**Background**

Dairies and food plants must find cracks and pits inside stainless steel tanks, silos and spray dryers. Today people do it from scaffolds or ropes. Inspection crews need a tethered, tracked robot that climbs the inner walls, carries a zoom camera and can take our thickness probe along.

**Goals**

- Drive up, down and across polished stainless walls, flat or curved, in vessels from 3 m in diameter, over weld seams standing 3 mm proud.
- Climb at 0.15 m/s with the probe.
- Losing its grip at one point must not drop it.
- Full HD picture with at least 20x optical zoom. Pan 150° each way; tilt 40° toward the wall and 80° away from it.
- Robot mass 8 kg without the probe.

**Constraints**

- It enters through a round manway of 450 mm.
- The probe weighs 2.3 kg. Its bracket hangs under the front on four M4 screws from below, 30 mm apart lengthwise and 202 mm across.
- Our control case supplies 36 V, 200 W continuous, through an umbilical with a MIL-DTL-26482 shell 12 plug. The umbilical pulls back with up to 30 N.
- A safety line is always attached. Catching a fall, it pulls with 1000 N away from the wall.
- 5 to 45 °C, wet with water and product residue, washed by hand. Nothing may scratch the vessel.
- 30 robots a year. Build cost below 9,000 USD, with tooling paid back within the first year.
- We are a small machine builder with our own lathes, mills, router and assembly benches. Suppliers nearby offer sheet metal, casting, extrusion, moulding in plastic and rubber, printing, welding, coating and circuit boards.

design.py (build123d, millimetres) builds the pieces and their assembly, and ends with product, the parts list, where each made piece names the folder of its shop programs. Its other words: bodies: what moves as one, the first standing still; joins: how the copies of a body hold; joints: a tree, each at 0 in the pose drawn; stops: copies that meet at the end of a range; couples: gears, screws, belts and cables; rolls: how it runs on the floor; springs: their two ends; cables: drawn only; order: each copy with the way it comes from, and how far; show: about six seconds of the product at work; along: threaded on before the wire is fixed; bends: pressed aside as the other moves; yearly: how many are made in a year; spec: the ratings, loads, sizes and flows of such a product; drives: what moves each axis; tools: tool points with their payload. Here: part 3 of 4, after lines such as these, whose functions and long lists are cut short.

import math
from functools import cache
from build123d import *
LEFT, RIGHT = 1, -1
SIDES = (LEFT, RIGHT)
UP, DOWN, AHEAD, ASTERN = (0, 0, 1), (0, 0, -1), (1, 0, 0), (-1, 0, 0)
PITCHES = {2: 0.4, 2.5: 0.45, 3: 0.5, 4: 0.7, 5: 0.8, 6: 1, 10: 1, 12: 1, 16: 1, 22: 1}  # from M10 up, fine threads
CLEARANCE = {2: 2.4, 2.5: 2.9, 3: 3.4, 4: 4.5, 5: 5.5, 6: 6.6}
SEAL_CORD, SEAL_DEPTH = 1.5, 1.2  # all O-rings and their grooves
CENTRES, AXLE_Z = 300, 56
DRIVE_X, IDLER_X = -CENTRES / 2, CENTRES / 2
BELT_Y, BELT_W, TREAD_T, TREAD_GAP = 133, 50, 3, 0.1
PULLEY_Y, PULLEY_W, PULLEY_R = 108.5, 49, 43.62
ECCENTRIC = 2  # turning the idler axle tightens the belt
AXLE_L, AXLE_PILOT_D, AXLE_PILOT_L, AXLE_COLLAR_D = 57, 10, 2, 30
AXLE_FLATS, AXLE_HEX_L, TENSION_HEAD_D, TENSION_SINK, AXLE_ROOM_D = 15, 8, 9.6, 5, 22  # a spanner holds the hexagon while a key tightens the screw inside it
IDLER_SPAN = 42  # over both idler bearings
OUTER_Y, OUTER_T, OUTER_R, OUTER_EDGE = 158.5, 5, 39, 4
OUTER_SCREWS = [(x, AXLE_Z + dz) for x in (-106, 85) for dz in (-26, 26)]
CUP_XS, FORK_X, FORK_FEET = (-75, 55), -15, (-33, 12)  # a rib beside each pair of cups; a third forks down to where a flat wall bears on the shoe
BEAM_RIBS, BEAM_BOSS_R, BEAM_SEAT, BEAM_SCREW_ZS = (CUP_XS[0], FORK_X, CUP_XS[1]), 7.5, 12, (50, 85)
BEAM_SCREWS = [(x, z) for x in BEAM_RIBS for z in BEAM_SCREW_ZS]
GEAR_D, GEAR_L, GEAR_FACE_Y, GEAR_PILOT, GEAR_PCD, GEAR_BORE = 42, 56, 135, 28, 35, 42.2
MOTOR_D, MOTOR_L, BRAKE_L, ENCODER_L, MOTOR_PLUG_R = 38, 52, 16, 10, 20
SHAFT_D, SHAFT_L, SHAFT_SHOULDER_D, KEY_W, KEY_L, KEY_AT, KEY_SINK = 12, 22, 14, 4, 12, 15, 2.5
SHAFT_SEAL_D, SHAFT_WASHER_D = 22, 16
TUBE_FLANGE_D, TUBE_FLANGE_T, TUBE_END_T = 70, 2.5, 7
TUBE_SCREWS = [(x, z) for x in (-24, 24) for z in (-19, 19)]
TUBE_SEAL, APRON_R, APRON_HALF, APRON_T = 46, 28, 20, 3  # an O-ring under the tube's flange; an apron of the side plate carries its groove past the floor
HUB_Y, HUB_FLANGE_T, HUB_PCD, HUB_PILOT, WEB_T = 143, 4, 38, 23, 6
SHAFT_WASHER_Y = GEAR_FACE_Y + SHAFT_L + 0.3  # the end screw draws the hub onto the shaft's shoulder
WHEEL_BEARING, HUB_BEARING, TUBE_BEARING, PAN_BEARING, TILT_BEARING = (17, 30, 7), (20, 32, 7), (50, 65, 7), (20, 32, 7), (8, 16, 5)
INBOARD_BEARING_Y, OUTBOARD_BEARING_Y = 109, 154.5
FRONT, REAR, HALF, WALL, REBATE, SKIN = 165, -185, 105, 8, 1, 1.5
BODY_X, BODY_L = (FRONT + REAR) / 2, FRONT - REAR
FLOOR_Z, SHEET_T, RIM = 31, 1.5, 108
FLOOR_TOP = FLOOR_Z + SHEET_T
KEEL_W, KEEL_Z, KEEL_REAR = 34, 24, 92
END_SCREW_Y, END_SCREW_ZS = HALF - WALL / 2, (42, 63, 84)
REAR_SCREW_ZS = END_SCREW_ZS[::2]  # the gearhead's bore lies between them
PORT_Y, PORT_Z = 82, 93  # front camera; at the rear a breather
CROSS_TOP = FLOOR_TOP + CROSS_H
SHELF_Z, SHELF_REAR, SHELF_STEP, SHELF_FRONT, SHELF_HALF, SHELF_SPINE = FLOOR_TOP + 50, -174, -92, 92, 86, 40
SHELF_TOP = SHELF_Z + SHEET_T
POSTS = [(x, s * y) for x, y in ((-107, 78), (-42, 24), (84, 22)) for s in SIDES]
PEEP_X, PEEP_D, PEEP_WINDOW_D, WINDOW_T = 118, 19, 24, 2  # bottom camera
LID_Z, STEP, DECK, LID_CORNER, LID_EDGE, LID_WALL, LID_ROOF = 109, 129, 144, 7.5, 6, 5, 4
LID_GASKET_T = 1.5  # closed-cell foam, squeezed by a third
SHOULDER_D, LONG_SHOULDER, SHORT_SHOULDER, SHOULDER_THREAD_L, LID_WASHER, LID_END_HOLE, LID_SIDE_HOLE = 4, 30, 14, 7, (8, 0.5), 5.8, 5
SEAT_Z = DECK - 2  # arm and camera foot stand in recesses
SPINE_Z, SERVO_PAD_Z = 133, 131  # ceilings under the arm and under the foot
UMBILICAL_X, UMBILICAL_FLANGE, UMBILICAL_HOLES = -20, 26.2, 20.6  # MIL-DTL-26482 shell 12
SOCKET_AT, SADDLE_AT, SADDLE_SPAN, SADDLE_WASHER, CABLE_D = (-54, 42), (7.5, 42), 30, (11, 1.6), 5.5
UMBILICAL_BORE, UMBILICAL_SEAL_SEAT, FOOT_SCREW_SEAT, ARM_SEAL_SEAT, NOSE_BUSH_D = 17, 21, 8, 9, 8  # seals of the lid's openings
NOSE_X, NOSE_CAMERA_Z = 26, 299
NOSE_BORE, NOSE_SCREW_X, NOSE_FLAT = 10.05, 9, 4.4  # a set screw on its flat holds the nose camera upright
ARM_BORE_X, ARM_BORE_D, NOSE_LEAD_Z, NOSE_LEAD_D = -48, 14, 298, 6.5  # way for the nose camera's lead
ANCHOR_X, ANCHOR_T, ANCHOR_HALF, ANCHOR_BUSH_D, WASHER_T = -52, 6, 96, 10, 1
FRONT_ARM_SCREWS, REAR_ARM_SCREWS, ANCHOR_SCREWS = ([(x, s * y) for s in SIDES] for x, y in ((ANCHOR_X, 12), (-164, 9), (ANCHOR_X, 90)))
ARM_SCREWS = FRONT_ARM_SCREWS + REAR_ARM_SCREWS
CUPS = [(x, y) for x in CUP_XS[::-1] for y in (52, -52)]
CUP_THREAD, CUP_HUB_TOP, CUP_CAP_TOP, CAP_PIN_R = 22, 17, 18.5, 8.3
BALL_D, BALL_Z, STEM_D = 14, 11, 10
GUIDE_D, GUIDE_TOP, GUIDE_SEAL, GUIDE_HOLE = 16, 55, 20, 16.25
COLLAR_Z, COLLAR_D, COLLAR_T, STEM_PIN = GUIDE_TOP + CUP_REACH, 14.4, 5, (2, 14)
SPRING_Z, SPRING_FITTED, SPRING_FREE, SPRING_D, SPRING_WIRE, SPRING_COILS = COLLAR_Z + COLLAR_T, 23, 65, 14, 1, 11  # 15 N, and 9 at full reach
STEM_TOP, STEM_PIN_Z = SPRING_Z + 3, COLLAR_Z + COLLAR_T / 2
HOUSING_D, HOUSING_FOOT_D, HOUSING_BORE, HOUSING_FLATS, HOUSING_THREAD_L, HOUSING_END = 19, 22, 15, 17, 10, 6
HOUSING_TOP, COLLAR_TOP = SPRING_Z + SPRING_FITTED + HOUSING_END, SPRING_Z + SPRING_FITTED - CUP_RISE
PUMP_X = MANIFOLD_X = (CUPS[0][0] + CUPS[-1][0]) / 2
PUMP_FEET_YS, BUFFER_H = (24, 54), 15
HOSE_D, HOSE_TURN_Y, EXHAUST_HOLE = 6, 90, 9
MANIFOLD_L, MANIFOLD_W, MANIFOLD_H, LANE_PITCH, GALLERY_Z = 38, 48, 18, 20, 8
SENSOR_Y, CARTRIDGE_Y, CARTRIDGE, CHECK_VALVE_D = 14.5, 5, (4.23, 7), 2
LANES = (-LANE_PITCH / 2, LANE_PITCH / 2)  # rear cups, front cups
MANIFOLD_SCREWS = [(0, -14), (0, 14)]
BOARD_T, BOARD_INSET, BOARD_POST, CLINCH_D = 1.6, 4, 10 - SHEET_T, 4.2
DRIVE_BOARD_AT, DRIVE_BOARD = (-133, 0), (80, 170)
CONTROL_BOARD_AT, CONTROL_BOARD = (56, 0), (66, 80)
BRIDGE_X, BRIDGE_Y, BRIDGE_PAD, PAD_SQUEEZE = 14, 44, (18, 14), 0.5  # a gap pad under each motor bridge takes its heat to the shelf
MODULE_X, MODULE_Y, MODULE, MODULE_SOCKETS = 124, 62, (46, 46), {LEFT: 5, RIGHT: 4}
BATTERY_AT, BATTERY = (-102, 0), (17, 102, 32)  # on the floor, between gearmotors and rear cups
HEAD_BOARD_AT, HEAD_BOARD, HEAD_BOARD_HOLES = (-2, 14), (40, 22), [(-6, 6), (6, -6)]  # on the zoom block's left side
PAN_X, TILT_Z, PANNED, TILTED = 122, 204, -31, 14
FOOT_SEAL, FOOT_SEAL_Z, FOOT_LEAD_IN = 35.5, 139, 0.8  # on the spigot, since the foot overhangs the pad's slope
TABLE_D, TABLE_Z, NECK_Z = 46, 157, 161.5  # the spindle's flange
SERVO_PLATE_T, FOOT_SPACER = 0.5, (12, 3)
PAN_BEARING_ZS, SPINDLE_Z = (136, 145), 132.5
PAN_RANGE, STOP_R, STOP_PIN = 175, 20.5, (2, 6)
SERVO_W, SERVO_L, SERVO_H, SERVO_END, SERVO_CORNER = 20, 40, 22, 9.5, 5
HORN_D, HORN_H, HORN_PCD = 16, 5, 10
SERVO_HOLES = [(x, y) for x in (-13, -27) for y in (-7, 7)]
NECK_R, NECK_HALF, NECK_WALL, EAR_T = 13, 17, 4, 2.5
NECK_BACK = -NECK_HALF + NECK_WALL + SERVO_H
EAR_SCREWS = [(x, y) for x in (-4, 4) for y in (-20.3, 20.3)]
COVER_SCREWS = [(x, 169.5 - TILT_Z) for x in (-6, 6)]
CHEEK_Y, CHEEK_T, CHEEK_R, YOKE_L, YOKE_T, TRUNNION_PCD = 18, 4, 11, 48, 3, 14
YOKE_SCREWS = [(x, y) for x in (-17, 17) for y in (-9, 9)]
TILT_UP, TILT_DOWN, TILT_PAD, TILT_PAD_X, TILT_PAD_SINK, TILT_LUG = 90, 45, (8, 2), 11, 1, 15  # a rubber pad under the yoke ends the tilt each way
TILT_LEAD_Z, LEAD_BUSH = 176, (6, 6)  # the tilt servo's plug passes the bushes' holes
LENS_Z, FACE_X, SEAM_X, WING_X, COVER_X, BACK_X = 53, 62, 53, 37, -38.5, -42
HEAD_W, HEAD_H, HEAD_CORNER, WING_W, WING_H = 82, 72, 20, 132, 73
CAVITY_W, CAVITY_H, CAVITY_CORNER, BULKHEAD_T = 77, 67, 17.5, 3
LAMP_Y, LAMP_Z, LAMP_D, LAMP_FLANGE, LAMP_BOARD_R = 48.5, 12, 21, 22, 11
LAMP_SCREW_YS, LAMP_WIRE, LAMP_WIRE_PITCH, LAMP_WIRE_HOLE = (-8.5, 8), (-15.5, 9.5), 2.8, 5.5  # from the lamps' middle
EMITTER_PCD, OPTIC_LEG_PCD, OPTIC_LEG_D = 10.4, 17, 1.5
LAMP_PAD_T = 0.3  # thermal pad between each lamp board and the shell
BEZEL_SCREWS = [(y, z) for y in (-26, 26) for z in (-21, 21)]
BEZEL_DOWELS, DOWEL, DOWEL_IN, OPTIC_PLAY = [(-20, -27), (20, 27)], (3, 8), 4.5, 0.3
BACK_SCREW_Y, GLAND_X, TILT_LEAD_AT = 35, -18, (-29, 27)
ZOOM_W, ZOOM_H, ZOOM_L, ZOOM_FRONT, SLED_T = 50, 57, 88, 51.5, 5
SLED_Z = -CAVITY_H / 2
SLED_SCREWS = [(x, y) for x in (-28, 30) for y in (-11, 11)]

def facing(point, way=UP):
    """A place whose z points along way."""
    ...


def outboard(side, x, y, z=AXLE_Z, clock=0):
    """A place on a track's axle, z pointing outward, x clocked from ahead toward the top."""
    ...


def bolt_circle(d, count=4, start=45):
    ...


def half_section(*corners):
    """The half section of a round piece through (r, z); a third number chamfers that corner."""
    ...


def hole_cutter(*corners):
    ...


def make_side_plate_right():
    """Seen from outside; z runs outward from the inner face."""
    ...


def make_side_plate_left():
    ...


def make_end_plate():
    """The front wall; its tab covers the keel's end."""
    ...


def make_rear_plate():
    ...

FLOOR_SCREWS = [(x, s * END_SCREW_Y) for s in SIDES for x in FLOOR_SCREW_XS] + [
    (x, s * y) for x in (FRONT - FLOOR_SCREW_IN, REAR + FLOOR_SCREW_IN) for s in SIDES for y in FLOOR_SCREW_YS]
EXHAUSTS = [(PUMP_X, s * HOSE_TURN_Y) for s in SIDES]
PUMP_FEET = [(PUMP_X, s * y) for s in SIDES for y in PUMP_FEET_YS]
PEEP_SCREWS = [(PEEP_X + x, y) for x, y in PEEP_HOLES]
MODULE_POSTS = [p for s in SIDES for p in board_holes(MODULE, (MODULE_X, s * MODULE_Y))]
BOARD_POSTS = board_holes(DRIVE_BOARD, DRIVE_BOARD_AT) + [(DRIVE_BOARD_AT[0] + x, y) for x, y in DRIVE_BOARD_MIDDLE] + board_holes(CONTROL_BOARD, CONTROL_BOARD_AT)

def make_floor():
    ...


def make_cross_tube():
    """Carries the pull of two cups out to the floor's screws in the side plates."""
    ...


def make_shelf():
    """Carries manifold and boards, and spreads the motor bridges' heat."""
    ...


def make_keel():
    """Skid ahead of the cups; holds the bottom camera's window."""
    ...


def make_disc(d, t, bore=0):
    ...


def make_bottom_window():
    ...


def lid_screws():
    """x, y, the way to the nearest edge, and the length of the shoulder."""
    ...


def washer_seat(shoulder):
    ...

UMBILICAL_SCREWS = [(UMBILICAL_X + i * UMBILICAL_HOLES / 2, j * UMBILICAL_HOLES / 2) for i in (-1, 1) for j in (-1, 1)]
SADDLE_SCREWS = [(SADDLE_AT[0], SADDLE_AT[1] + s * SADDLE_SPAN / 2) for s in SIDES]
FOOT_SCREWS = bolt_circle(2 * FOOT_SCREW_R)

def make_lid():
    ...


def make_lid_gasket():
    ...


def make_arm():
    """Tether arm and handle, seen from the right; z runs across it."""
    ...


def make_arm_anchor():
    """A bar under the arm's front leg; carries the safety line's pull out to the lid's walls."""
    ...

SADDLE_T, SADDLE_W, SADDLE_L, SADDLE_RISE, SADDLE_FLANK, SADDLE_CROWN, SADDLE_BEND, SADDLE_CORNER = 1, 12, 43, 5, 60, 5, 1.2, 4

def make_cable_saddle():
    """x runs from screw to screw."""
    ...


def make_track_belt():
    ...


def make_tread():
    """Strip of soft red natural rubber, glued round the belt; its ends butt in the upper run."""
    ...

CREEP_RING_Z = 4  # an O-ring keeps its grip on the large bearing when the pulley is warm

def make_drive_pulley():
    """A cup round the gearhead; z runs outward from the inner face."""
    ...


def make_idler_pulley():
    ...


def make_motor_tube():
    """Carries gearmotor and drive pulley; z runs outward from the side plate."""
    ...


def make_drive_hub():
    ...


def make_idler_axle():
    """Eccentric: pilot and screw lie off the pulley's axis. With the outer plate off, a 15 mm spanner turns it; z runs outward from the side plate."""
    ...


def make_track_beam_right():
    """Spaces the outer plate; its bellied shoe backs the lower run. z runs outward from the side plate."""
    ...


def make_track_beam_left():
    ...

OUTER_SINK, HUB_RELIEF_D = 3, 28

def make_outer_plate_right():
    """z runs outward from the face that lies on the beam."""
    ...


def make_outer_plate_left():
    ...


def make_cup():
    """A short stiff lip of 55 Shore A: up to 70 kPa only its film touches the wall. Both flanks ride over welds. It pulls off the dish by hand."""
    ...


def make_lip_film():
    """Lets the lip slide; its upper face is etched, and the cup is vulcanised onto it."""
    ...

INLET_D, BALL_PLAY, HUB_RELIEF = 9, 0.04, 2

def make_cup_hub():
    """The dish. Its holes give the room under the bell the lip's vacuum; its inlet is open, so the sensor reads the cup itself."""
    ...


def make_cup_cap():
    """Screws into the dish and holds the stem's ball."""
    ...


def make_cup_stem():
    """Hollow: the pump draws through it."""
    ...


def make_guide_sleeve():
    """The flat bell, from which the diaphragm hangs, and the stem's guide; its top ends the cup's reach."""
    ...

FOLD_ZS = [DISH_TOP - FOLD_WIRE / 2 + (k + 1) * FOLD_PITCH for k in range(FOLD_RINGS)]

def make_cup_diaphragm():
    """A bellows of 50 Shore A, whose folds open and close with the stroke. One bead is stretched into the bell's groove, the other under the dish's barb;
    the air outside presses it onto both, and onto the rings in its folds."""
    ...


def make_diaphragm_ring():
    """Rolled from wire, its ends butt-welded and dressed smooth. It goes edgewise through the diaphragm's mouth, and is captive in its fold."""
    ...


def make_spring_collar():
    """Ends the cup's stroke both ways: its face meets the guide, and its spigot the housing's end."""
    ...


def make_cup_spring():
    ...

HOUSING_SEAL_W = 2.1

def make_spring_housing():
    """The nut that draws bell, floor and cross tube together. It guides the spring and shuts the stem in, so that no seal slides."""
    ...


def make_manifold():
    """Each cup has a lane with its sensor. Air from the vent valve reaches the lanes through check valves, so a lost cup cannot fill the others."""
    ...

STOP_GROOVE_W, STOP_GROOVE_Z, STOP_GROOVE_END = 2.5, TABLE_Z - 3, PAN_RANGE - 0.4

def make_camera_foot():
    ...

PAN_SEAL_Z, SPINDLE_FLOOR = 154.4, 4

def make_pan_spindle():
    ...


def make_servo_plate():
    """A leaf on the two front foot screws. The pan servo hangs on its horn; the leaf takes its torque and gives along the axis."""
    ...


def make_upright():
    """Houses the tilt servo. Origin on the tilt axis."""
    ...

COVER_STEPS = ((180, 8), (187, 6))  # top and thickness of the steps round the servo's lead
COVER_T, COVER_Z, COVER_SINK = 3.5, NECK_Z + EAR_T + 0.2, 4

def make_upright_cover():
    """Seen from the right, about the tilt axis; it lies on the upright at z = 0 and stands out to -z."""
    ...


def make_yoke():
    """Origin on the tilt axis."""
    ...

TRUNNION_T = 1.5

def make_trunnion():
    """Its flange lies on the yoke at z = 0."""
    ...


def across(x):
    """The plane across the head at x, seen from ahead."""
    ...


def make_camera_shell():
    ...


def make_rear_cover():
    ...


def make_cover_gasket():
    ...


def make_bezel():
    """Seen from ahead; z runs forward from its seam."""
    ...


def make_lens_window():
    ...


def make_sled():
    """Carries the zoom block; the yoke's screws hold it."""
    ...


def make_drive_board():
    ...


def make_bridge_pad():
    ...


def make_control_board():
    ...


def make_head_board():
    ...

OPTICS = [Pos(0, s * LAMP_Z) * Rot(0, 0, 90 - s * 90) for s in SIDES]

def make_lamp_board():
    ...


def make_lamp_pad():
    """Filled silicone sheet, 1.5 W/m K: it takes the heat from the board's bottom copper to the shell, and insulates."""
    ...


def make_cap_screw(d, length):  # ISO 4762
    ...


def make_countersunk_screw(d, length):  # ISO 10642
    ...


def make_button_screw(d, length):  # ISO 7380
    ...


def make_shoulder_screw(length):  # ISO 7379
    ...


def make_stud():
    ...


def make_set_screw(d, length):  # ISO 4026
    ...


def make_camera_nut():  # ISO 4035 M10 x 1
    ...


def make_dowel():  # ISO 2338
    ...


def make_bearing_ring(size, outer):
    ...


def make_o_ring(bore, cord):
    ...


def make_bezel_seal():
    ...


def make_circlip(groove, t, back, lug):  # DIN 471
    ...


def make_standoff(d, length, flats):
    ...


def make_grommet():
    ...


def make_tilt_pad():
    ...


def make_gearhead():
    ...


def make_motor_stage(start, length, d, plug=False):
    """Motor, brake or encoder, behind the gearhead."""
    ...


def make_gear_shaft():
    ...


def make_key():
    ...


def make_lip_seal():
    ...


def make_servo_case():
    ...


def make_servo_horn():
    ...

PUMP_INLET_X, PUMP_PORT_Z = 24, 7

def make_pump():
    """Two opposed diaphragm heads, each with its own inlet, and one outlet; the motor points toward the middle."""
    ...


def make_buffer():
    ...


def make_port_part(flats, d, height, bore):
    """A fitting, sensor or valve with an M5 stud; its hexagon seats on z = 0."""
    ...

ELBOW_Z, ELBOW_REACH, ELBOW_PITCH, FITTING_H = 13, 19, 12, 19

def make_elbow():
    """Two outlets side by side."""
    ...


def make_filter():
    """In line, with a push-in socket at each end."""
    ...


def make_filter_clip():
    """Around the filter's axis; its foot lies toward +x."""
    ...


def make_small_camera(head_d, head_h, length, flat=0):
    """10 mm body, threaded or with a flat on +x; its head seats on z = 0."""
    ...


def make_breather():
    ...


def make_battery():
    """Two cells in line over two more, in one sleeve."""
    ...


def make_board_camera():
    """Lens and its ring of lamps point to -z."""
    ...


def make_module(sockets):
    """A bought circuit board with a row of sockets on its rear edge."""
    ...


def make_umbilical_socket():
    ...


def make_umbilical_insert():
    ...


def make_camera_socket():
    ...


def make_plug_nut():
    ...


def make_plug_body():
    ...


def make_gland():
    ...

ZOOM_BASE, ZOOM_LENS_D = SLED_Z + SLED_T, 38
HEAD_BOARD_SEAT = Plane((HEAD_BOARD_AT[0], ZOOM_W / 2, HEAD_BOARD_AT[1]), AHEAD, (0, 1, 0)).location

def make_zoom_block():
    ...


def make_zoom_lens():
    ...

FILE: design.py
@cache
def make_lamp_optic():
    """Triple lens; stands on the lamp board over three emitters."""
    high = FACE_X - SEAM_X - LAMP_PAD_T - BOARD_T
    with BuildPart() as optic:
        revolve(half_section((0, 0), (LAMP_FLANGE / 2, 0), (LAMP_FLANGE / 2, high - 1.5), (LAMP_D / 2, high - 1.5), (LAMP_D / 2, high, 0.3), (0, high)), Axis.Z)
        with Locations(*[(x, y, -1.4) for x, y in bolt_circle(OPTIC_LEG_PCD, 3, 30)]):
            add(make_disc(OPTIC_LEG_D, 1.4))
        with Locations(*bolt_circle(EMITTER_PCD, 3, 90)):
            add(make_disc(5.6, 2.4), mode=Mode.SUBTRACT)
            with Locations((0, 0, high)):
                add(hole_cutter((4.2, 0), (1.6, -2.2), (0, -2.2)), mode=Mode.SUBTRACT)
    return optic.part


# Places

ON_EDGE = Rot(90, 0, 0)  # stands up a piece that is drawn as seen from the right
ENDS = [Pos(BODY_X, 0, 0) * Rot(0, 0, a) * Plane.YZ.offset(BODY_L / 2 - WALL).location for a in (0, 180)]
END_SCREWS = [end * Pos(s * END_SCREW_Y, z, WALL - 3.2) for end, zs in zip(ENDS, (END_SCREW_ZS, REAR_SCREW_ZS)) for s in SIDES for z in zs]
TUBES = [outboard(s, DRIVE_X, HALF) for s in SIDES]
MOTORS = [outboard(s, DRIVE_X, GEAR_FACE_Y) for s in SIDES]
IDLER_BEARINGS = [outboard(s, IDLER_X, INBOARD_BEARING_Y + y) for s in SIDES for y in (0, IDLER_SPAN - WHEEL_BEARING[2])]
MANIFOLD = Pos(MANIFOLD_X, 0, SHELF_TOP)
LANE_PORTS = [MANIFOLD * facing((x, s * MANIFOLD_W / 2, GALLERY_Z), (0, s, 0)) for s in SIDES for x in LANES]
CARTRIDGES = [port * Pos(0, 0, CARTRIDGE_Y - MANIFOLD_W / 2) for port in LANE_PORTS]
SENSORS = [MANIFOLD * Pos(x, s * SENSOR_Y, MANIFOLD_H) for s in SIDES for x in LANES]
VENT_VALVE = MANIFOLD * facing((-MANIFOLD_L / 2, 0, GALLERY_Z), ASTERN)
PUMPS = [Pos(PUMP_X, 0, FLOOR_TOP + BUFFER_H) * Rot(0, 0, a) for a in (0, 180)]
ELBOWS = [Pos(x, y, HOUSING_TOP) * Rot(0, 0, math.copysign(90, y)) for x, y in CUPS]
# Each pump's hose runs down along the side plate, from a corner beside the elbow to one beside the pump; the filter lies midway
PUMP_HOSES = [[Vector(at + math.copysign(out, x - PUMP_X), math.copysign(HOSE_TURN_Y, y), z)
               for at, out, z in ((x, ELBOW_PITCH / 2, HOUSING_TOP + ELBOW_Z), (PUMP_X, PUMP_INLET_X, FLOOR_TOP + BUFFER_H + PUMP_PORT_Z))] for x, y in CUPS]
FILTERS = [Plane((upper + lower) / 2, (0, upper.Y, 0), upper - lower).location for upper, lower in PUMP_HOSES]
PEEP_POST = 20
BOARD_Z, MODULE_Z, PEEP_Z = SHELF_TOP + BOARD_POST, FLOOR_TOP + BOARD_POST, FLOOR_TOP + PEEP_POST
FRONT_CAMERA = ENDS[0] * Pos(PORT_Y, PORT_Z, WALL)
NOSE_CAMERA = Plane((NOSE_X, 0, NOSE_CAMERA_Z), (0, 1, 0), AHEAD).location
CAMERA_SOCKET = Pos(*SOCKET_AT, DECK)
FOOT = Pos(PAN_X, 0, 0)
SPACER_Z = SERVO_PAD_Z - FOOT_SPACER[1]
SERVO_Z = SPACER_Z - SERVO_PLATE_T
PAN = FOOT * Rot(0, 0, PANNED)
NECK = PAN * Pos(0, 0, TILT_Z)
TILT = NECK * Rot(0, TILTED, 0)
HEAD = TILT * Pos(0, 0, LENS_Z)
BEZEL = HEAD * across(SEAM_X).location
TILT_SERVO = Plane((0, NECK_WALL - NECK_HALF, 0), UP, (0, -1, 0)).location
TRUNNION = TILT * Plane((0, CHEEK_Y + CHEEK_T, 0), AHEAD, (0, 1, 0)).location
LAMP_BOARDS = [BEZEL * Pos(s * LAMP_Y, 0, LAMP_PAD_T) * Rot(0, 0, 90 - s * 90) for s in SIDES]
GLAND = HEAD * facing((GLAND_X, HEAD_W / 2, 0), (0, 1, 0))
LEAD_BUSHES = [HEAD * Pos(*TILT_LEAD_AT, -HEAD_H / 2 - 0.5), NECK * facing((0, NECK_BACK + COVER_STEPS[0][1] + 0.5, TILT_LEAD_Z - TILT_Z), (0, -1, 0))]
LONG_LID_SCREWS, SHORT_LID_SCREWS = ([Pos(x, y, RIM + length) for x, y, way, shoulder in lid_screws() if shoulder == length] for length in (LONG_SHOULDER, SHORT_SHOULDER))
MOTOR_STAGES = [(GEAR_L, MOTOR_L, MOTOR_D, True), (GEAR_L + MOTOR_L, BRAKE_L, MOTOR_D - 1), (GEAR_L + MOTOR_L + BRAKE_L, ENCODER_L, MOTOR_D - 2, True)]

if __name__ == "__main__":
    assembly = Compound(children=[
        Pos(0, 0, FLOOR_Z) * make_floor(),  # Floor-1
        Pos(0, HALF - WALL, 0) * ON_EDGE * make_side_plate_left(),  # Side plate left-1
        Pos(0, WALL - HALF, 0) * ON_EDGE * make_side_plate_right(),  # Side plate right-1
        ENDS[0] * make_end_plate(),  # End plate-1
        ENDS[1] * make_rear_plate(),  # Rear plate-1
        *[place * make_cap_screw(3, 10) for place in END_SCREWS],  # End plate screw
        *[facing((x, y, FLOOR_Z), DOWN) * make_button_screw(3, 8) for x, y in FLOOR_SCREWS],  # Floor screw
        *[Pos(x, 0, FLOOR_TOP) * make_cross_tube() for x in CUP_XS],  # Cross tube
        *[Pos(x, y, FLOOR_Z) * make_grommet() for x, y in EXHAUSTS],  # Exhaust grommet
        Pos(0, 0, KEEL_Z) * make_keel(),  # Keel-1
        *[facing((x, y, KEEL_Z), DOWN) * make_countersunk_screw(3, 16) for x, y in PEEP_SCREWS],  # Window screw
        Pos(PEEP_X, 0, FLOOR_Z - WINDOW_T - SEAL_DEPTH) * make_bottom_window(),  # Bottom window-1
        Pos(PEEP_X, 0, FLOOR_Z - SEAL_DEPTH / 2) * make_o_ring(21, SEAL_CORD),  # Bottom window seal-1
        *[Pos(x, y, FLOOR_TOP) * make_standoff(3, PEEP_POST, 5.5) for x, y in PEEP_SCREWS],  # Camera standoff
        Pos(PEEP_X, 0, PEEP_Z) * make_board_camera(),  # Bottom camera-1
        *[Pos(x, y, FLOOR_TOP) * make_standoff(4, SHELF_Z - FLOOR_TOP, 7) for x, y in POSTS],  # Frame post
        *[Pos(x, y, FLOOR_Z) * make_stud() for x, y in POSTS],  # Post stud
        *[Pos(x, y, SHELF_TOP) * make_button_screw(4, 10) for x, y in POSTS],  # Post screw
        Pos(0, 0, SHELF_Z) * make_shelf(),  # Shelf-1
        FRONT_CAMERA * make_small_camera(13, 9, 18),  # Front camera-1
        FRONT_CAMERA * Pos(0, 0, 7.8) * make_disc(9, 0.8),  # Front camera lens-1
        FRONT_CAMERA * Pos(0, 0, -WALL - 5) * make_camera_nut(),  # Camera nut-1
        ENDS[1] * Pos(PORT_Y, PORT_Z, WALL) * make_breather(),  # Breather-1

        *[tube * make_motor_tube() for tube in TUBES],  # Motor tube
        *[tube * Pos(0, 0, -SEAL_DEPTH / 2) * make_o_ring(TUBE_SEAL, SEAL_CORD) for tube in TUBES],  # Tube seal
        *[tube * Pos(x, y, TUBE_FLANGE_T) * make_countersunk_screw(3, 10) for tube in TUBES for x, y in TUBE_SCREWS],  # Tube screw
        *[motor * make_gearhead() for motor in MOTORS],  # Gearhead
        *[motor * make_motor_stage(*MOTOR_STAGES[0]) for motor in MOTORS],  # Drive motor
        *[motor * make_motor_stage(*MOTOR_STAGES[1]) for motor in MOTORS],  # Drive brake
        *[motor * make_motor_stage(*MOTOR_STAGES[2]) for motor in MOTORS],  # Drive encoder
        *[motor * make_gear_shaft() for motor in MOTORS],  # Gearhead shaft
        *[motor * make_key() for motor in MOTORS],  # Key
        *[motor * Pos(x, y, TUBE_END_T) * make_countersunk_screw(4, 12) for motor in MOTORS for x, y in bolt_circle(GEAR_PCD)],  # Gearhead screw
        *[motor * Pos(0, 0, TUBE_END_T - 4) * make_lip_seal() for motor in MOTORS],  # Shaft seal
        *[outboard(s, DRIVE_X, INBOARD_BEARING_Y) * make_bearing_ring(TUBE_BEARING, False) for s in SIDES],  # Tube bearing inner ring
        *[outboard(s, DRIVE_X, INBOARD_BEARING_Y) * make_bearing_ring(TUBE_BEARING, True) for s in SIDES],  # Tube bearing outer ring
        *[outboard(s, DRIVE_X, PULLEY_Y) * make_drive_pulley() for s in SIDES],  # Drive pulley
        *[outboard(s, DRIVE_X, PULLEY_Y + CREEP_RING_Z) * make_o_ring(TUBE_BEARING[1], SEAL_CORD) for s in SIDES],  # Creep ring
        *[outboard(s, DRIVE_X, HUB_Y) * make_drive_hub() for s in SIDES],  # Drive hub
        *[outboard(s, DRIVE_X, HUB_Y + HUB_FLANGE_T + WEB_T) * Pos(x, y) * make_countersunk_screw(4, 10) for s in SIDES for x, y in bolt_circle(HUB_PCD)],  # Hub screw
        *[outboard(s, DRIVE_X, SHAFT_WASHER_Y) * make_disc(SHAFT_WASHER_D, WASHER_T, 4.3) for s in SIDES],  # Shaft washer
        *[outboard(s, DRIVE_X, SHAFT_WASHER_Y + WASHER_T) * make_button_screw(4, 10) for s in SIDES],  # Shaft screw
        *[outboard(s, DRIVE_X, OUTBOARD_BEARING_Y) * make_bearing_ring(HUB_BEARING, False) for s in SIDES],  # Hub bearing inner ring
        *[outboard(s, DRIVE_X, OUTBOARD_BEARING_Y) * make_bearing_ring(HUB_BEARING, True) for s in SIDES],  # Hub bearing outer ring
        *[outboard(s, IDLER_X, HALF, clock=-90) * make_idler_axle() for s in SIDES],  # Idler axle
        *[outboard(s, IDLER_X, HALF + AXLE_L - TENSION_SINK, AXLE_Z - ECCENTRIC) * make_cap_screw(5, 60) for s in SIDES],  # Tension screw
        *[outboard(s, IDLER_X, PULLEY_Y) * make_idler_pulley() for s in SIDES],  # Idler pulley
        *[place * make_bearing_ring(WHEEL_BEARING, False) for place in IDLER_BEARINGS],  # Idler bearing inner ring
        *[place * make_bearing_ring(WHEEL_BEARING, True) for place in IDLER_BEARINGS],  # Idler bearing outer ring
        *[outboard(s, IDLER_X, INBOARD_BEARING_Y + IDLER_SPAN) * make_circlip(16.2, 1, 2, 3.8) for s in SIDES],  # Idler circlip
        Pos(0, HALF, AXLE_Z) * ON_EDGE * make_track_beam_left(),  # Track beam left-1
        Pos(0, -HALF, AXLE_Z) * ON_EDGE * make_track_beam_right(),  # Track beam right-1
        *[outboard(s, x, HALF + BEAM_SEAT, z) * make_button_screw(5, 20) for s in SIDES for x, z in BEAM_SCREWS],  # Beam screw
        *[Pos(0, s * BELT_Y, AXLE_Z) * ON_EDGE * make_track_belt() for s in SIDES],  # Track belt
        *[Pos(0, s * BELT_Y, AXLE_Z) * ON_EDGE * make_tread() for s in SIDES],  # Tread
        Pos(0, OUTER_Y, AXLE_Z) * ON_EDGE * make_outer_plate_left(),  # Outer plate left-1
        Pos(0, -OUTER_Y, AXLE_Z) * ON_EDGE * make_outer_plate_right(),  # Outer plate right-1
        *[outboard(s, x, OUTER_Y + OUTER_T - OUTER_SINK, z) * make_cap_screw(3, 10) for s in SIDES for x, z in OUTER_SCREWS],  # Outer plate screw

        *[Pos(x, y, 0) * make_cup() for x, y in CUPS],  # Cup
        *[Pos(x, y, 0) * make_lip_film() for x, y in CUPS],  # Lip film
        *[Pos(x, y, 0) * make_cup_hub() for x, y in CUPS],  # Cup hub
        *[Pos(x, y, 0) * make_cup_cap() for x, y in CUPS],  # Cup cap
        *[Pos(x, y, 0) * make_cup_stem() for x, y in CUPS],  # Cup stem
        *[Pos(x, y, 0) * make_guide_sleeve() for x, y in CUPS],  # Guide sleeve
        *[Pos(x, y, 0) * make_cup_diaphragm() for x, y in CUPS],  # Cup diaphragm
        *[Pos(x, y, z) * make_diaphragm_ring() for x, y in CUPS for z in FOLD_ZS],  # Diaphragm ring
        *[Pos(x, y, FLOOR_Z - SEAL_DEPTH / 2) * make_o_ring(GUIDE_SEAL, SEAL_CORD) for x, y in CUPS],  # Bell seal
        *[Pos(x, y, 0) * make_spring_collar() for x, y in CUPS],  # Spring collar
        *[facing((x - STEM_PIN[1] / 2, y, STEM_PIN_Z), AHEAD) * make_disc(*STEM_PIN, 1.2) for x, y in CUPS],  # Stem pin
        *[Pos(x, y, SPRING_Z) * make_cup_spring() for x, y in CUPS],  # Cup spring
        *[Pos(x, y, CROSS_TOP + HOUSING_SEAL_W / 2) * make_o_ring(GUIDE_D, SEAL_CORD) for x, y in CUPS],  # Housing seal
        *[Pos(x, y, 0) * make_spring_housing() for x, y in CUPS],  # Spring housing
        *[place * make_elbow() for place in ELBOWS],  # Branch elbow
        *[place * make_filter() for place in FILTERS],  # Cup filter
        *[place * make_filter_clip() for place in FILTERS],  # Filter clip
        *[place * make_pump() for place in PUMPS],  # Vacuum pump
        *[Pos(x, y, FLOOR_TOP) * make_buffer() for x, y in PUMP_FEET],  # Pump buffer
        *[facing((x, y, FLOOR_Z), DOWN) * make_button_screw(4, 6) for x, y in PUMP_FEET],  # Buffer screw
        MANIFOLD * make_manifold(),  # Manifold-1
        *[MANIFOLD * facing((x, y, -SHEET_T), DOWN) * make_button_screw(3, 8) for x, y in MANIFOLD_SCREWS],  # Manifold screw
        *[place * make_disc(*CARTRIDGE, CHECK_VALVE_D) for place in CARTRIDGES],  # Check valve
        *[port * make_port_part(12, 11.8, FITTING_H, 6) for port in LANE_PORTS],  # Hose fitting
        *[place * make_port_part(10, 10, 14, 0) for place in SENSORS],  # Pressure sensor
        VENT_VALVE * make_port_part(12, 12, 26, 0),  # Vent valve-1

        *[Pos(x, y, z) * make_disc(CLINCH_D, SHEET_T + BOARD_POST, 3) for z, posts in ((FLOOR_Z, MODULE_POSTS), (SHELF_Z, BOARD_POSTS)) for x, y in posts],  # Board standoff
        *[Pos(x, y, z + BOARD_T) * make_button_screw(3, 8) for z, posts in ((MODULE_Z, MODULE_POSTS), (BOARD_Z, BOARD_POSTS), (PEEP_Z, PEEP_SCREWS)) for x, y in posts],  # Board screw
        *[Pos(DRIVE_BOARD_AT[0] + BRIDGE_X, s * BRIDGE_Y, SHELF_TOP) * make_bridge_pad() for s in SIDES],  # Bridge pad
        Pos(*DRIVE_BOARD_AT, BOARD_Z) * make_drive_board(),  # Drive board-1
        Pos(*CONTROL_BOARD_AT, BOARD_Z) * make_control_board(),  # Control board-1
        Pos(MODULE_X, MODULE_Y, MODULE_Z) * make_module(MODULE_SOCKETS[LEFT]),  # Video encoder-1
        Pos(MODULE_X, -MODULE_Y, MODULE_Z) * make_module(MODULE_SOCKETS[RIGHT]),  # Ethernet switch-1
        Pos(*BATTERY_AT, FLOOR_TOP) * make_battery(),  # Battery-1

        Pos(0, 0, 0) * make_lid(),  # Lid-1
        Pos(0, 0, (RIM + LID_Z - LID_GASKET_T) / 2) * make_lid_gasket(),  # Lid gasket-1
        *[Pos(x, y, washer_seat(shoulder)) * make_disc(*LID_WASHER, 4.3) for x, y, way, shoulder in lid_screws()],  # Lid washer
        *[place * make_shoulder_screw(LONG_SHOULDER) for place in LONG_LID_SCREWS],  # Long lid screw
        *[place * make_shoulder_screw(SHORT_SHOULDER) for place in SHORT_LID_SCREWS],  # Short lid screw
        ON_EDGE * make_arm(),  # Arm-1
        *[Pos(x, y, SEAT_Z - SEAL_DEPTH / 2) * make_o_ring(CLEARANCE[5], SEAL_CORD) for x, y in ARM_SCREWS],  # Arm seal
        Pos(ARM_BORE_X, 0, SPINE_Z) * make_disc(NOSE_BUSH_D + 0.2, 6, 2.5),  # Nose lead bush-1
        Pos(0, 0, SPINE_Z - ANCHOR_T) * make_arm_anchor(),  # Arm anchor-1
        Pos(ARM_BORE_X, 0, SPINE_Z - ANCHOR_T) * make_disc(ANCHOR_BUSH_D + 0.5, ANCHOR_T, 6.5),  # Anchor bush-1
        *[facing((x, y, SPINE_Z - ANCHOR_T), DOWN) * make_button_screw(3, 12) for x, y in ANCHOR_SCREWS],  # Anchor screw
        *[Pos(x, y, SPINE_Z - WASHER_T) * make_disc(10, WASHER_T, 5.3) for x, y in REAR_ARM_SCREWS],  # Arm washer
        *[facing((x, y, SPINE_Z - under), DOWN) * make_cap_screw(5, 30) for under, places in ((ANCHOR_T, FRONT_ARM_SCREWS), (WASHER_T, REAR_ARM_SCREWS)) for x, y in places],  # Arm screw
        NOSE_CAMERA * make_small_camera(11, 1.5, 20, NOSE_FLAT),  # Nose camera-1
        NOSE_CAMERA * Pos(0, 0, 0.3) * make_disc(7, 0.8),  # Nose camera lens-1
        facing((NOSE_SCREW_X, NOSE_FLAT + 12, NOSE_CAMERA_Z), (0, 1, 0)) * make_set_screw(4, 12),  # Nose set screw-1
        Pos(UMBILICAL_X, 0, DECK - SEAL_DEPTH / 2) * make_o_ring(UMBILICAL_BORE, SEAL_CORD),  # Umbilical seal-1
        Pos(UMBILICAL_X, 0, DECK) * make_umbilical_socket(),  # Umbilical socket-1
        Pos(UMBILICAL_X, 0, DECK) * make_umbilical_insert(),  # Umbilical insert-1
        *[Pos(x, y, DECK + 1.6) * make_button_screw(3, 12) for x, y in UMBILICAL_SCREWS],  # Socket screw
        CAMERA_SOCKET * make_camera_socket(),  # Camera socket-1
        CAMERA_SOCKET * make_plug_nut(),  # Camera plug nut-1
        CAMERA_SOCKET * make_plug_body(),  # Camera plug-1
        Pos(*SADDLE_AT, DECK) * Rot(0, 0, 90) * make_cable_saddle(),  # Cable saddle-1
        *[Pos(x, y, DECK + SADDLE_T) * make_disc(*SADDLE_WASHER, 6.4) for x, y in SADDLE_SCREWS],  # Saddle washer
        *[Pos(x, y, DECK + SADDLE_T + SADDLE_WASHER[1]) * make_cap_screw(6, 12) for x, y in SADDLE_SCREWS],  # Saddle screw

        FOOT * make_camera_foot(),  # Camera foot-1
        FOOT * Pos(0, 0, FOOT_SEAL_Z) * make_o_ring(FOOT_SEAL, SEAL_CORD),  # Foot seal-1

        *[FOOT * Pos(x, y, SEAT_Z - SEAL_DEPTH / 2) * make_o_ring(CLEARANCE[4], SEAL_CORD) for x, y in FOOT_SCREWS],  # Foot screw seal
        *[FOOT * Pos(x, y, SPACER_Z) * make_disc(*FOOT_SPACER, 4.3) for x, y in FOOT_SCREWS],  # Foot spacer
        *[FOOT * facing((x, y, SERVO_Z if x > 0 else SPACER_Z), DOWN) * make_cap_screw(4, 20) for x, y in FOOT_SCREWS],  # Foot screw
        FOOT * Pos(0, 0, SERVO_Z) * make_servo_plate(),  # Servo plate-1
        *[place * make_servo_case() for place in (FOOT * Pos(0, 0, SERVO_Z), NECK * TILT_SERVO)],  # Servo
        *[place * make_servo_horn() for place in (PAN * Pos(0, 0, SERVO_Z), TILT * TILT_SERVO)],  # Servo horn
        *[FOOT * Pos(x, y, SPACER_Z) * make_button_screw(2.5, 5) for x, y in SERVO_HOLES],  # Pan servo screw
        *[FOOT * Pos(0, 0, z) * make_bearing_ring(PAN_BEARING, False) for z in PAN_BEARING_ZS],  # Pan bearing inner ring
        *[FOOT * Pos(0, 0, z) * make_bearing_ring(PAN_BEARING, True) for z in PAN_BEARING_ZS],  # Pan bearing outer ring
        PAN * make_pan_spindle(),  # Pan spindle-1
        PAN * Pos(0, 0, PAN_SEAL_Z) * make_o_ring(29.5, 1.5),  # Pan seal-1
        PAN * Pos(0, 0, PAN_BEARING_ZS[0] - 1.2) * make_circlip(19, 1.2, 2.4, 4),  # Pan circlip-1
        PAN * Pos(STOP_R, 0, STOP_GROOVE_Z + 0.8) * make_disc(*STOP_PIN, 1.2),  # Stop pin-1
        *[PAN * Pos(x, y, SPINDLE_Z + SPINDLE_FLOOR) * make_cap_screw(2.5, 8) for x, y in bolt_circle(HORN_PCD)],  # Spindle screw
        NECK * make_upright(),  # Upright-1
        *[PAN * Pos(x, y, NECK_Z + EAR_T) * make_cap_screw(2.5, 6) for x, y in EAR_SCREWS],  # Upright screw
        NECK * TILT_SERVO * Pos(0, 0, 1.1) * make_o_ring(15.8, 1.5),  # Tilt seal-1
        *[NECK * TILT_SERVO * Pos(x, y, NECK_WALL) * make_countersunk_screw(2.5, 8) for x, y in SERVO_HOLES],  # Tilt servo screw
        NECK * Pos(0, NECK_BACK, 0) * ON_EDGE * make_upright_cover(),  # Upright cover-1
        *[NECK * facing((x, NECK_BACK + COVER_T, z), (0, 1, 0)) * make_countersunk_screw(2.5, 8) for z, x in SERVO_HOLES[:2]],  # Upper cover screw
        *[NECK * facing((x, NECK_BACK + COVER_STEPS[0][1] - COVER_SINK, z), (0, 1, 0)) * make_cap_screw(2.5, 8) for x, z in COVER_SCREWS],  # Lower cover screw
        NECK * facing((0, NECK_HALF, 0), (0, -1, 0)) * make_bearing_ring(TILT_BEARING, False),  # Tilt bearing inner ring-1
        NECK * facing((0, NECK_HALF, 0), (0, -1, 0)) * make_bearing_ring(TILT_BEARING, True),  # Tilt bearing outer ring-1
        TILT * make_yoke(),  # Yoke-1
        *[HEAD * Pos(s * TILT_PAD_X, 0, TILT_PAD_SINK - HEAD_H / 2 - YOKE_T) * make_tilt_pad() for s in SIDES],  # Tilt pad
        *[TILT * facing((x, -CHEEK_Y - CHEEK_T, z), (0, -1, 0)) * make_countersunk_screw(2.5, 8) for x, z in bolt_circle(HORN_PCD)],  # Horn screw
        TRUNNION * make_trunnion(),  # Trunnion-1
        *[TRUNNION * Pos(x, y, TRUNNION_T) * make_cap_screw(2, 5) for x, y in bolt_circle(TRUNNION_PCD, 2, 0)],  # Trunnion screw
        *[HEAD * facing((x, y, -HEAD_H / 2 - YOKE_T), DOWN) * make_countersunk_screw(3, 10) for x, y in YOKE_SCREWS],  # Yoke screw

        HEAD * make_camera_shell(),  # Camera shell-1
        HEAD * make_rear_cover(),  # Rear cover-1
        HEAD * across(COVER_X - 0.1).location * make_cover_gasket(),  # Cover gasket-1
        *[HEAD * facing((BACK_X, s * BACK_SCREW_Y, 0), ASTERN) * make_countersunk_screw(3, 10) for s in SIDES],  # Rear cover screw
        BEZEL * make_bezel(),  # Bezel-1
        *[BEZEL * Pos(y, z, DOWEL_IN - DOWEL[1]) * make_dowel() for y, z in BEZEL_DOWELS],  # Bezel dowel
        BEZEL * Pos(0, 0, -0.6) * make_bezel_seal(),  # Bezel seal-1
        *[BEZEL * facing((y, z, -BULKHEAD_T), DOWN) * make_cap_screw(3, 8) for y, z in BEZEL_SCREWS],  # Bezel screw
        BEZEL * make_lens_window(),  # Lens window-1
        BEZEL * Pos(0, 0, WINDOW_T + 0.6) * make_o_ring(51, 1.5),  # Lens window seal-1
        *[place * Pos(0, 0, -LAMP_PAD_T) * make_lamp_pad() for place in LAMP_BOARDS],  # Lamp pad
        *[place * make_lamp_board() for place in LAMP_BOARDS],  # Lamp board
        *[place * Pos(x, 0, BOARD_T) * make_cap_screw(2, 6) for place in LAMP_BOARDS for x in LAMP_SCREW_YS],  # Lamp board screw
        *[place * Pos(0, 0, BOARD_T) * optic * make_lamp_optic() for place in LAMP_BOARDS for optic in OPTICS],  # Lamp optic
        HEAD * Pos(0, 0, SLED_Z) * make_sled(),  # Sled-1
        *[HEAD * facing((x, y, SLED_Z), DOWN) * make_countersunk_screw(2.5, 10) for x, y in SLED_SCREWS],  # Sled screw
        HEAD * make_zoom_block(),  # Zoom block-1
        HEAD * across(ZOOM_FRONT - 7).location * make_zoom_lens(),  # Zoom lens-1
        HEAD * HEAD_BOARD_SEAT * make_head_board(),  # Head board-1
        *[HEAD * HEAD_BOARD_SEAT * Pos(x, y, BOARD_T) * make_cap_screw(2, 5) for x, y in HEAD_BOARD_HOLES],  # Head board screw
        GLAND * make_gland(),  # Cable gland-1
        *[place * make_disc(LEAD_BUSH[0] + 0.2, LEAD_BUSH[1], 2) for place in LEAD_BUSHES],  # Lead bush
    ])


# The product

def copies(name, count, start=1):
    return [f"{name}-{k}" for k in range(start, start + count)]


def of_side(side, name, count=1):
    return copies(name, count, 1 if side == LEFT else count + 1)


def point(place, x=0, y=0, z=0):
    return [round(v, 2) for v in (place * Pos(x, y, z)).position]


def heading(place, way):
    return [round(v, 4) for v in (place * Pos(*way)).position - place.position]


def made(name, material, finish, **more):
    return {name: {"folder": name.lower().replace(" ", "_"), "material": material, "finish": finish, **more}}


def unit(name, material, finish, grams, *threads):
    return {"bought": name, "material": material, "finish": finish, "grams": grams, **({"threads": list(threads)} if threads else {})}


def thread(d, start, end, male=False, at=(0, 0), pitch=None):
    return {"male": male, "d": d, "pitch": pitch or PITCHES[d], "from": [*at, start], "to": [*at, end]}


def screws(size, *names, finish="stainless steel"):
    return {name: {"bought": size, "finish": finish} for name in names}


ALU, ALU_SHEET, ALU_HARD, ACETAL = "aluminium 6061-T6", "aluminium 5052-H32", "aluminium 7075-T6", "acetal (POM)"
POLYETHYLENE = "HDPE"
WHITE, BLACK, CLEAR, BARE = "#f4f4f2 plastic", "#211f1e anodised", "#f1eee7 anodised", "aluminium"
GEARMOTOR = "planetary gear motor 42 mm, three steel stages for 15 N m, 186:1, 36 V, 70 W, 12 N m at 39 rpm, 45 rpm idle, with power-off brake and encoder"
SERVO = "bus servo 20 x 40 x 22, 12 V, 200:1, 1 N m, two ball bearings, absolute magnetic encoder"
ZOOM = "30x optical zoom block camera, full HD, Ethernet, 12 V 5 W"
UMBILICAL = "box-mount receptacle MIL-DTL-26482 shell 12, 10 pins, 7.5 A"
PLUG = "moulded angled cable plug M12 A, 12 pins, 30 V"
FRONT_EYE, NOSE_EYE = "miniature camera M10 x 1 with 13 mm head, 12 V 1 W", "miniature camera 10 mm with a flat, flush, 12 V 1 W"
M5_STUD = thread(5, 0, -4, True)

PIECES = {
    **made("Floor", ALU_SHEET, BARE), **made("Shelf", ALU_SHEET, BARE), **made("Cross tube", "aluminium 6063-T6", BARE), **made("Arm anchor", ALU_HARD, BARE),
    **made("Servo plate", "stainless steel 304", "stainless steel"),
    **made("Side plate left", ALU, BARE), **made("Side plate right", ALU, BARE), **made("End plate", ALU, CLEAR), **made("Rear plate", ALU, CLEAR),
    **made("Keel", POLYETHYLENE, WHITE), **made("Arm", POLYETHYLENE, WHITE), **made("Lid", POLYETHYLENE, WHITE),
    **made("Track beam left", POLYETHYLENE, WHITE), **made("Track beam right", POLYETHYLENE, WHITE),
    **made("Outer plate left", POLYETHYLENE, WHITE), **made("Outer plate right", POLYETHYLENE, WHITE),
    **made("Drive pulley", ACETAL, WHITE), **made("Idler pulley", ACETAL, WHITE), **made("Tread", "rubber NR", "#dd5560 rubber"),
    **made("Motor tube", ALU, BARE), **made("Drive hub", ALU_HARD, BARE), **made("Idler axle", ALU_HARD, BLACK),
    **made("Cup", "rubber NBR", "grey rubber"), **made("Lip film", "PTFE", WHITE), **made("Cup diaphragm", "rubber NBR", "grey rubber"),
    **made("Cup hub", ACETAL, WHITE, threads=[thread(CUP_THREAD, CUP_HUB_TOP, BALL_Z + HUB_RELIEF)]),
    **made("Cup cap", ACETAL, WHITE, threads=[thread(CUP_THREAD, BALL_Z, CUP_CAP_TOP, True)]),
    **made("Guide sleeve", ACETAL, WHITE, threads=[thread(GUIDE_D, GUIDE_TOP, CROSS_TOP + HOUSING_SEAL_W, True)]),
    **made("Spring housing", ACETAL, WHITE, threads=[thread(GUIDE_D, CROSS_TOP + HOUSING_SEAL_W, CROSS_TOP + HOUSING_THREAD_L)]),
    **made("Cup stem", ALU, "dark grey anodised"), **made("Spring collar", ALU, BARE), **made("Cup spring", "stainless steel 304", "stainless steel"),
    **made("Manifold", ALU, BARE), **made("Lid gasket", "foam", "white rubber"), **made("Cable saddle", "stainless steel 304", "stainless steel"),
    **made("Camera foot", ALU, BLACK), **made("Pan spindle", ALU, BLACK), **made("Upright", ALU, BLACK), **made("Upright cover", ALU, BLACK),
    **made("Yoke", ALU, BLACK), **made("Trunnion", "stainless steel 303", "stainless steel"), **made("Camera shell", ALU, BLACK),
    **made("Rear cover", ALU, BLACK), **made("Bezel", ALU, BLACK), **made("Sled", ALU, BARE),
    **made("Cover gasket", "silicone", "black rubber"), **made("Lamp pad", "silicone", "grey rubber"), **made("Lens window", "PC", "clear"), **made("Bottom window", "PC", "clear"),
    **made("Drive board", "FR4", "green"), **made("Control board", "FR4", "green"), **made("Head board", "FR4", "green"), **made("Lamp board", "FR4", "white"),
    **made("Diaphragm ring", "stainless steel 304", "stainless steel"),

    "Track belt": {**unit("timing belt T10, self-tracking, nylon-faced teeth, 50 wide, endless, 880 long, 88 teeth", "TPU", "#f0ede2 plastic", 215), "flexible": True},
    "Gearhead": unit(GEARMOTOR, "steel", "steel", 400, *[thread(4, 0, -8, at=p) for p in bolt_circle(GEAR_PCD)]),
    "Drive motor": unit(GEARMOTOR, "steel", "grey zinc steel", 235), "Drive brake": unit(GEARMOTOR, "steel", "blackened steel", 50),
    "Drive encoder": unit(GEARMOTOR, "PA6", "black plastic", 12), "Gearhead shaft": unit(GEARMOTOR, "steel C45", "steel", 31, thread(4, SHAFT_L, SHAFT_L - 10)),
    "Shaft washer": unit("penny washer M4, 16 x 1", "stainless steel", "stainless steel", 1.5),
    "Key": unit("parallel key DIN 6885 A 4 x 4 x 12", "steel C45", "steel", 1.4),
    "Shaft seal": unit("shaft seal 14 x 22 x 4", "rubber NBR", "black rubber", 2),
    "Tube bearing inner ring": unit("ball bearing 6810-2RS, 50 x 65 x 7", "bearing steel", "steel", 21),
    "Tube bearing outer ring": unit("ball bearing 6810-2RS, 50 x 65 x 7", "bearing steel", "steel", 30),
    **{f"{name} bearing {ring} ring": {"bought": f"BEARING {number}"} for name, number in (("Hub", 6804), ("Idler", 6903), ("Pan", 6804), ("Tilt", 688)) for ring in ("inner", "outer")},
    **{f"{name} circlip": {**unit(f"shaft circlip DIN 471 {size}", "spring steel", "blackened steel", grams), "flexible": True} for name, size, grams in (
        ("Idler", "17 x 1, groove 16.2 x 1.1", 0.8), ("Pan", "20 x 1.2, groove 19 x 1.3", 1.3))},
    "Stop pin": unit("spring pin ISO 8752 2 x 6", "spring steel", "blackened steel", 0.1),
    "Stem pin": unit("spring pin ISO 8752 2 x 14, stainless", "stainless steel", "stainless steel", 0.2), "Bezel dowel": {"bought": "ISO2338 3x8"},
    "Cup filter": unit("in-line vacuum filter 12 x 40, push-in for 6 mm tube, 40 um stainless mesh, 1 kPa at 6 l/min", "PA6", "clear", 6),
    **{f"{name} lid screw": unit(f"shoulder screw ISO 7379, shoulder 4 x {length}, thread M3 x 7", "stainless steel", "stainless steel", grams, thread(3, -length, -length - SHOULDER_THREAD_L, True))
       for name, length, grams in (("Long", LONG_SHOULDER, 4.2), ("Short", SHORT_SHOULDER, 2.6))},
    "Lid washer": unit("small washer ISO 7092 M4, 8 x 0.5", "stainless steel", "stainless steel", 0.14), "Post stud": {"bought": "STUD M4x10"},
    "Tube seal": {"bought": "ORING 46x1.5"}, "Foot screw seal": {"bought": "ORING 4.5x1.5"},
    "Bell seal": {"bought": "ORING 20x1.5"}, "Housing seal": {"bought": "ORING 16x1.5"}, "Arm seal": {"bought": "ORING 5.5x1.5"},
    "Umbilical seal": {"bought": "ORING 17x1.5"}, "Foot seal": {"bought": "ORING 35.5x1.5"}, "Bottom window seal": {"bought": "ORING 21x1.5"}, "Pan seal": {"bought": "ORING 29.5x1.5"},
    "Tilt seal": {"bought": "ORING 15.8x1.5"}, "Lens window seal": {"bought": "ORING 51x1.5"}, "Creep ring": {"bought": "ORING 65x1.5"},
    "Bezel seal": unit("O-ring 105 x 1.5, laid in its groove", "rubber NBR", "black rubber", 0.7),
    "Branch elbow": unit("push-in branch elbow M5, two 6 mm tubes", "PBT-GF30", "black plastic", 10, M5_STUD),
    "Hose fitting": unit("push-in fitting M5, 6 mm tube, straight", "brass", "nickel", 11, M5_STUD),
    "Check valve": unit("cartridge check valve, knurled, pressed into a 4.2 hole", "stainless steel", "stainless steel", 0.5),
    "Pressure sensor": unit("vacuum sensor M5, gel-filled for wet air, 0 to -100 kPa, 3.3 V, analogue", "PBT-GF30", "grey plastic", 4, M5_STUD),
    "Vent valve": unit("miniature solenoid valve 2/2, normally closed, M5, 12 V 1 W", "brass", "nickel", 16, M5_STUD),
    "Vacuum pump": unit("twin-head diaphragm vacuum pump for air and water, brushless, 12 V 10 W, 2 x 6 l/min, -70 kPa", "aluminium", "dark grey plastic", 175,
                        *[thread(4, 0, 11, at=(0, y)) for y in PUMP_FEET_YS]),
    "Filter clip": {**unit("self-adhesive stand-off clip for 12 mm tube", "PA6", "white plastic", 1), "flexible": True},
    "Exhaust grommet": {**unit("rubber grommet 6 x 9 x 1.5", "rubber NBR", "black rubber", 0.4), "flexible": True},
    "Pump buffer": unit("rubber buffer mount 15 x 15 M4, stud and tapped hole", "steel and rubber", "black rubber", 7.6, thread(4, 0, 5), thread(4, BUFFER_H, BUFFER_H + 10, True)),
    "Breather": unit("sintered breather plug M10 x 1", "brass", "nickel", 6, thread(10, 0, -7, True)),
    "Saddle washer": unit("small washer ISO 7092 M6, 11 x 1.6", "stainless steel", "stainless steel", 0.8),
    "Bridge pad": unit("self-adhesive thermal gap pad 18 x 14 x 9, 6 W/m K", "silicone", "grey rubber", 7),
    "Frame post": unit("hexagon standoff M4 x 50, aluminium", "aluminium", BARE, 5, thread(4, 0, 12), thread(4, 50, 38)),
    "Camera standoff": unit("hexagon standoff M3 x 20", "brass", "nickel", 3.4, thread(3, 0, 9), thread(3, 20, 11)),
    "Board standoff": {"bought": "STANDOFF M3x10"}, "Tilt pad": {"bought": "FOOT 8x2"}, "Foot spacer": unit("spacer 12 x 4.3 x 3, aluminium", "aluminium", BARE, 0.8),
    "Video encoder": unit("three-channel video encoder module with serial port, Ethernet, 12 V 3 W, a current-limited supply for each camera", "FR4", "green", 20),
    "Ethernet switch": unit("three-port Ethernet switch module, 12 V 1 W", "FR4", "green", 15),
    "Battery": unit("battery pack LiFePO4, 12.8 V 0.6 Ah, four 14500 cells, with protection circuit and thermistor", "steel", "blue plastic", 75),
    "Bottom camera": unit("board camera with four lamps, 12 V 2 W", "FR4", "black plastic", 14),
    "Front camera": unit(FRONT_EYE, "stainless steel", "stainless steel", 12, thread(10, 0, -18, True)), "Front camera lens": unit(FRONT_EYE, "glass", "#35506a plastic", 0.2),
    "Camera nut": unit("thin nut ISO 4035 M10 x 1", "stainless steel", "stainless steel", 5, thread(10, 0, 5)),
    "Nose camera": unit(NOSE_EYE, "stainless steel", "stainless steel", 8), "Nose camera lens": unit(NOSE_EYE, "glass", "black plastic", 0.1),
    "Umbilical socket": unit(UMBILICAL, "aluminium", "nickel", 10), "Umbilical insert": unit(UMBILICAL, "PA6", "#6b2433 plastic", 6),
    "Camera socket": unit("panel plug M12 A, 12 pins, 30 V", "brass", "nickel", 14, thread(12, 0, -12, True), thread(12, 14, 3, True)),
    "Camera plug nut": unit(PLUG, "brass", "nickel", 7, thread(12, 7, 14)), "Camera plug": unit(PLUG, "PA6", "black plastic", 9),
    "Cable gland": unit("cable gland M10 x 1, cable 4 to 6 mm", "PA6", "black plastic", 3, thread(10, 0, -7, True)),
    "Lead bush": unit("slit rubber cable sleeve 6.2 x 2 x 6", "silicone", "black rubber", 0.2),
    "Anchor bush": unit("rubber cable sleeve 10.5 x 6.5 x 6", "silicone", "black rubber", 0.3),
    "Nose lead bush": unit("slit rubber cable sleeve 8.2 x 2.5 x 6", "silicone", "black rubber", 0.3),
    "Servo": unit(SERVO, "aluminium", "black plastic", 52, *[thread(2.5, a, b, at=p) for p in SERVO_HOLES for a, b in ((0, -6), (-SERVO_H, 6 - SERVO_H))]),
    "Servo horn": unit(SERVO, "aluminium", BLACK, 4, *[thread(2.5, HORN_H, 0.2, at=p) for p in bolt_circle(HORN_PCD)]),
    "Zoom block": unit(ZOOM, "PC", "black plastic", 240, *[thread(2.5, ZOOM_BASE, ZOOM_BASE + 6, at=p) for p in SLED_SCREWS],
                       *[{**thread(2, 0, 0), "from": point(HEAD_BOARD_SEAT, x, y), "to": point(HEAD_BOARD_SEAT, x, y, -4)} for x, y in HEAD_BOARD_HOLES]),
    "Zoom lens": unit(ZOOM, "glass", "#3a2c2c plastic", 15),
    "Lamp optic": unit("triple LED optic 22 mm", "PC", "#d8d6d0 plastic", 2.5),

    **screws("ISO4762 M2x5", "Trunnion screw", "Head board screw"), **screws("ISO4762 M2x6", "Lamp board screw"), **screws("ISO4762 M2.5x6", "Upright screw"),
    **screws("ISO4762 M2.5x8", "Spindle screw", "Lower cover screw"), **screws("ISO4762 M3x8", "Bezel screw"),
    **screws("ISO4762 M3x10", "End plate screw", "Outer plate screw"),
    **screws("ISO4762 M4x20", "Foot screw"), **screws("ISO4762 M5x60", "Tension screw"),
    **screws("ISO7380 M5x20", "Beam screw"), **screws("ISO4762 M5x30", "Arm screw"), **screws("ISO4762 M6x12", "Saddle screw"),
    **screws("ISO7380 M3x12", "Anchor screw", "Socket screw"), **screws("ISO7089 M5", "Arm washer"),
    **screws("ISO4026 M4x12", "Nose set screw"), **screws("ISO7380 M2.5x5", "Pan servo screw"),
    **screws("ISO7380 M3x8", "Board screw", "Floor screw", "Manifold screw"),
    **screws("ISO7380 M4x6", "Buffer screw"), **screws("ISO7380 M4x10", "Post screw", "Shaft screw"),
    **screws("ISO10642 M2.5x8", "Tilt servo screw", "Upper cover screw", "Horn screw"), **screws("ISO10642 M2.5x10", "Sled screw"),
    **screws("ISO10642 M3x10", "Tube screw", "Yoke screw", "Rear cover screw"), **screws("ISO10642 M3x16", "Window screw"),
    **screws("ISO10642 M4x10", "Hub screw"), **screws("ISO10642 M4x12", "Gearhead screw"),
}

SIDE_NAMES = {LEFT: "left", RIGHT: "right"}
CUP_NUMBERS = range(1, len(CUPS) + 1)
BODIES = {
    "chassis": ["Floor-1"],
    **{f"{SIDE_NAMES[s]} drive": [c for name in ("Drive pulley", "Creep ring", "Drive hub", "Gearhead shaft", "Key", "Shaft washer", "Shaft screw",
                                                    "Tube bearing outer ring", "Hub bearing inner ring")
                                  for c in of_side(s, name)] + of_side(s, "Hub screw", 4) for s in SIDES},
    **{f"{SIDE_NAMES[s]} idler": of_side(s, "Idler pulley") + of_side(s, "Idler bearing outer ring", 2) for s in SIDES},
    **{f"stem {k}": [f"{name}-{k}" for name in ("Cup stem", "Spring collar", "Stem pin")] for k in CUP_NUMBERS},
    **{f"cup {k}": [f"{name}-{k}" for name in ("Cup", "Lip film", "Cup hub", "Cup cap")] for k in CUP_NUMBERS},
    "neck": ["Pan spindle-1", "Pan seal-1", "Pan circlip-1", "Stop pin-1", "Servo horn-1", "Servo-2", "Upright-1", "Upright cover-1", "Tilt seal-1", "Lead bush-2",
             "Tilt bearing outer ring-1", *copies("Pan bearing inner ring", 2), *copies("Spindle screw", 4), *copies("Upright screw", 4),
             *copies("Tilt servo screw", 4), *copies("Upper cover screw", 2), *copies("Lower cover screw", 2)],
    "head": ["Camera shell-1", "Yoke-1", "Servo horn-2", "Trunnion-1", "Head board-1", "Tilt bearing inner ring-1", "Rear cover-1", "Cover gasket-1", "Bezel-1", "Bezel seal-1", "Lens window-1",
             "Lens window seal-1", "Sled-1", "Zoom block-1", "Zoom lens-1", "Cable gland-1", "Lead bush-1", *copies("Horn screw", 4), *copies("Trunnion screw", 2),
             *copies("Yoke screw", 4), *copies("Rear cover screw", 2), *copies("Bezel screw", 4), *copies("Lamp pad", 2), *copies("Lamp board", 2), *copies("Lamp board screw", 4),
             *copies("Lamp optic", 4), *copies("Sled screw", 4), *copies("Tilt pad", 2), *copies("Bezel dowel", 2), *copies("Head board screw", 2)],
}
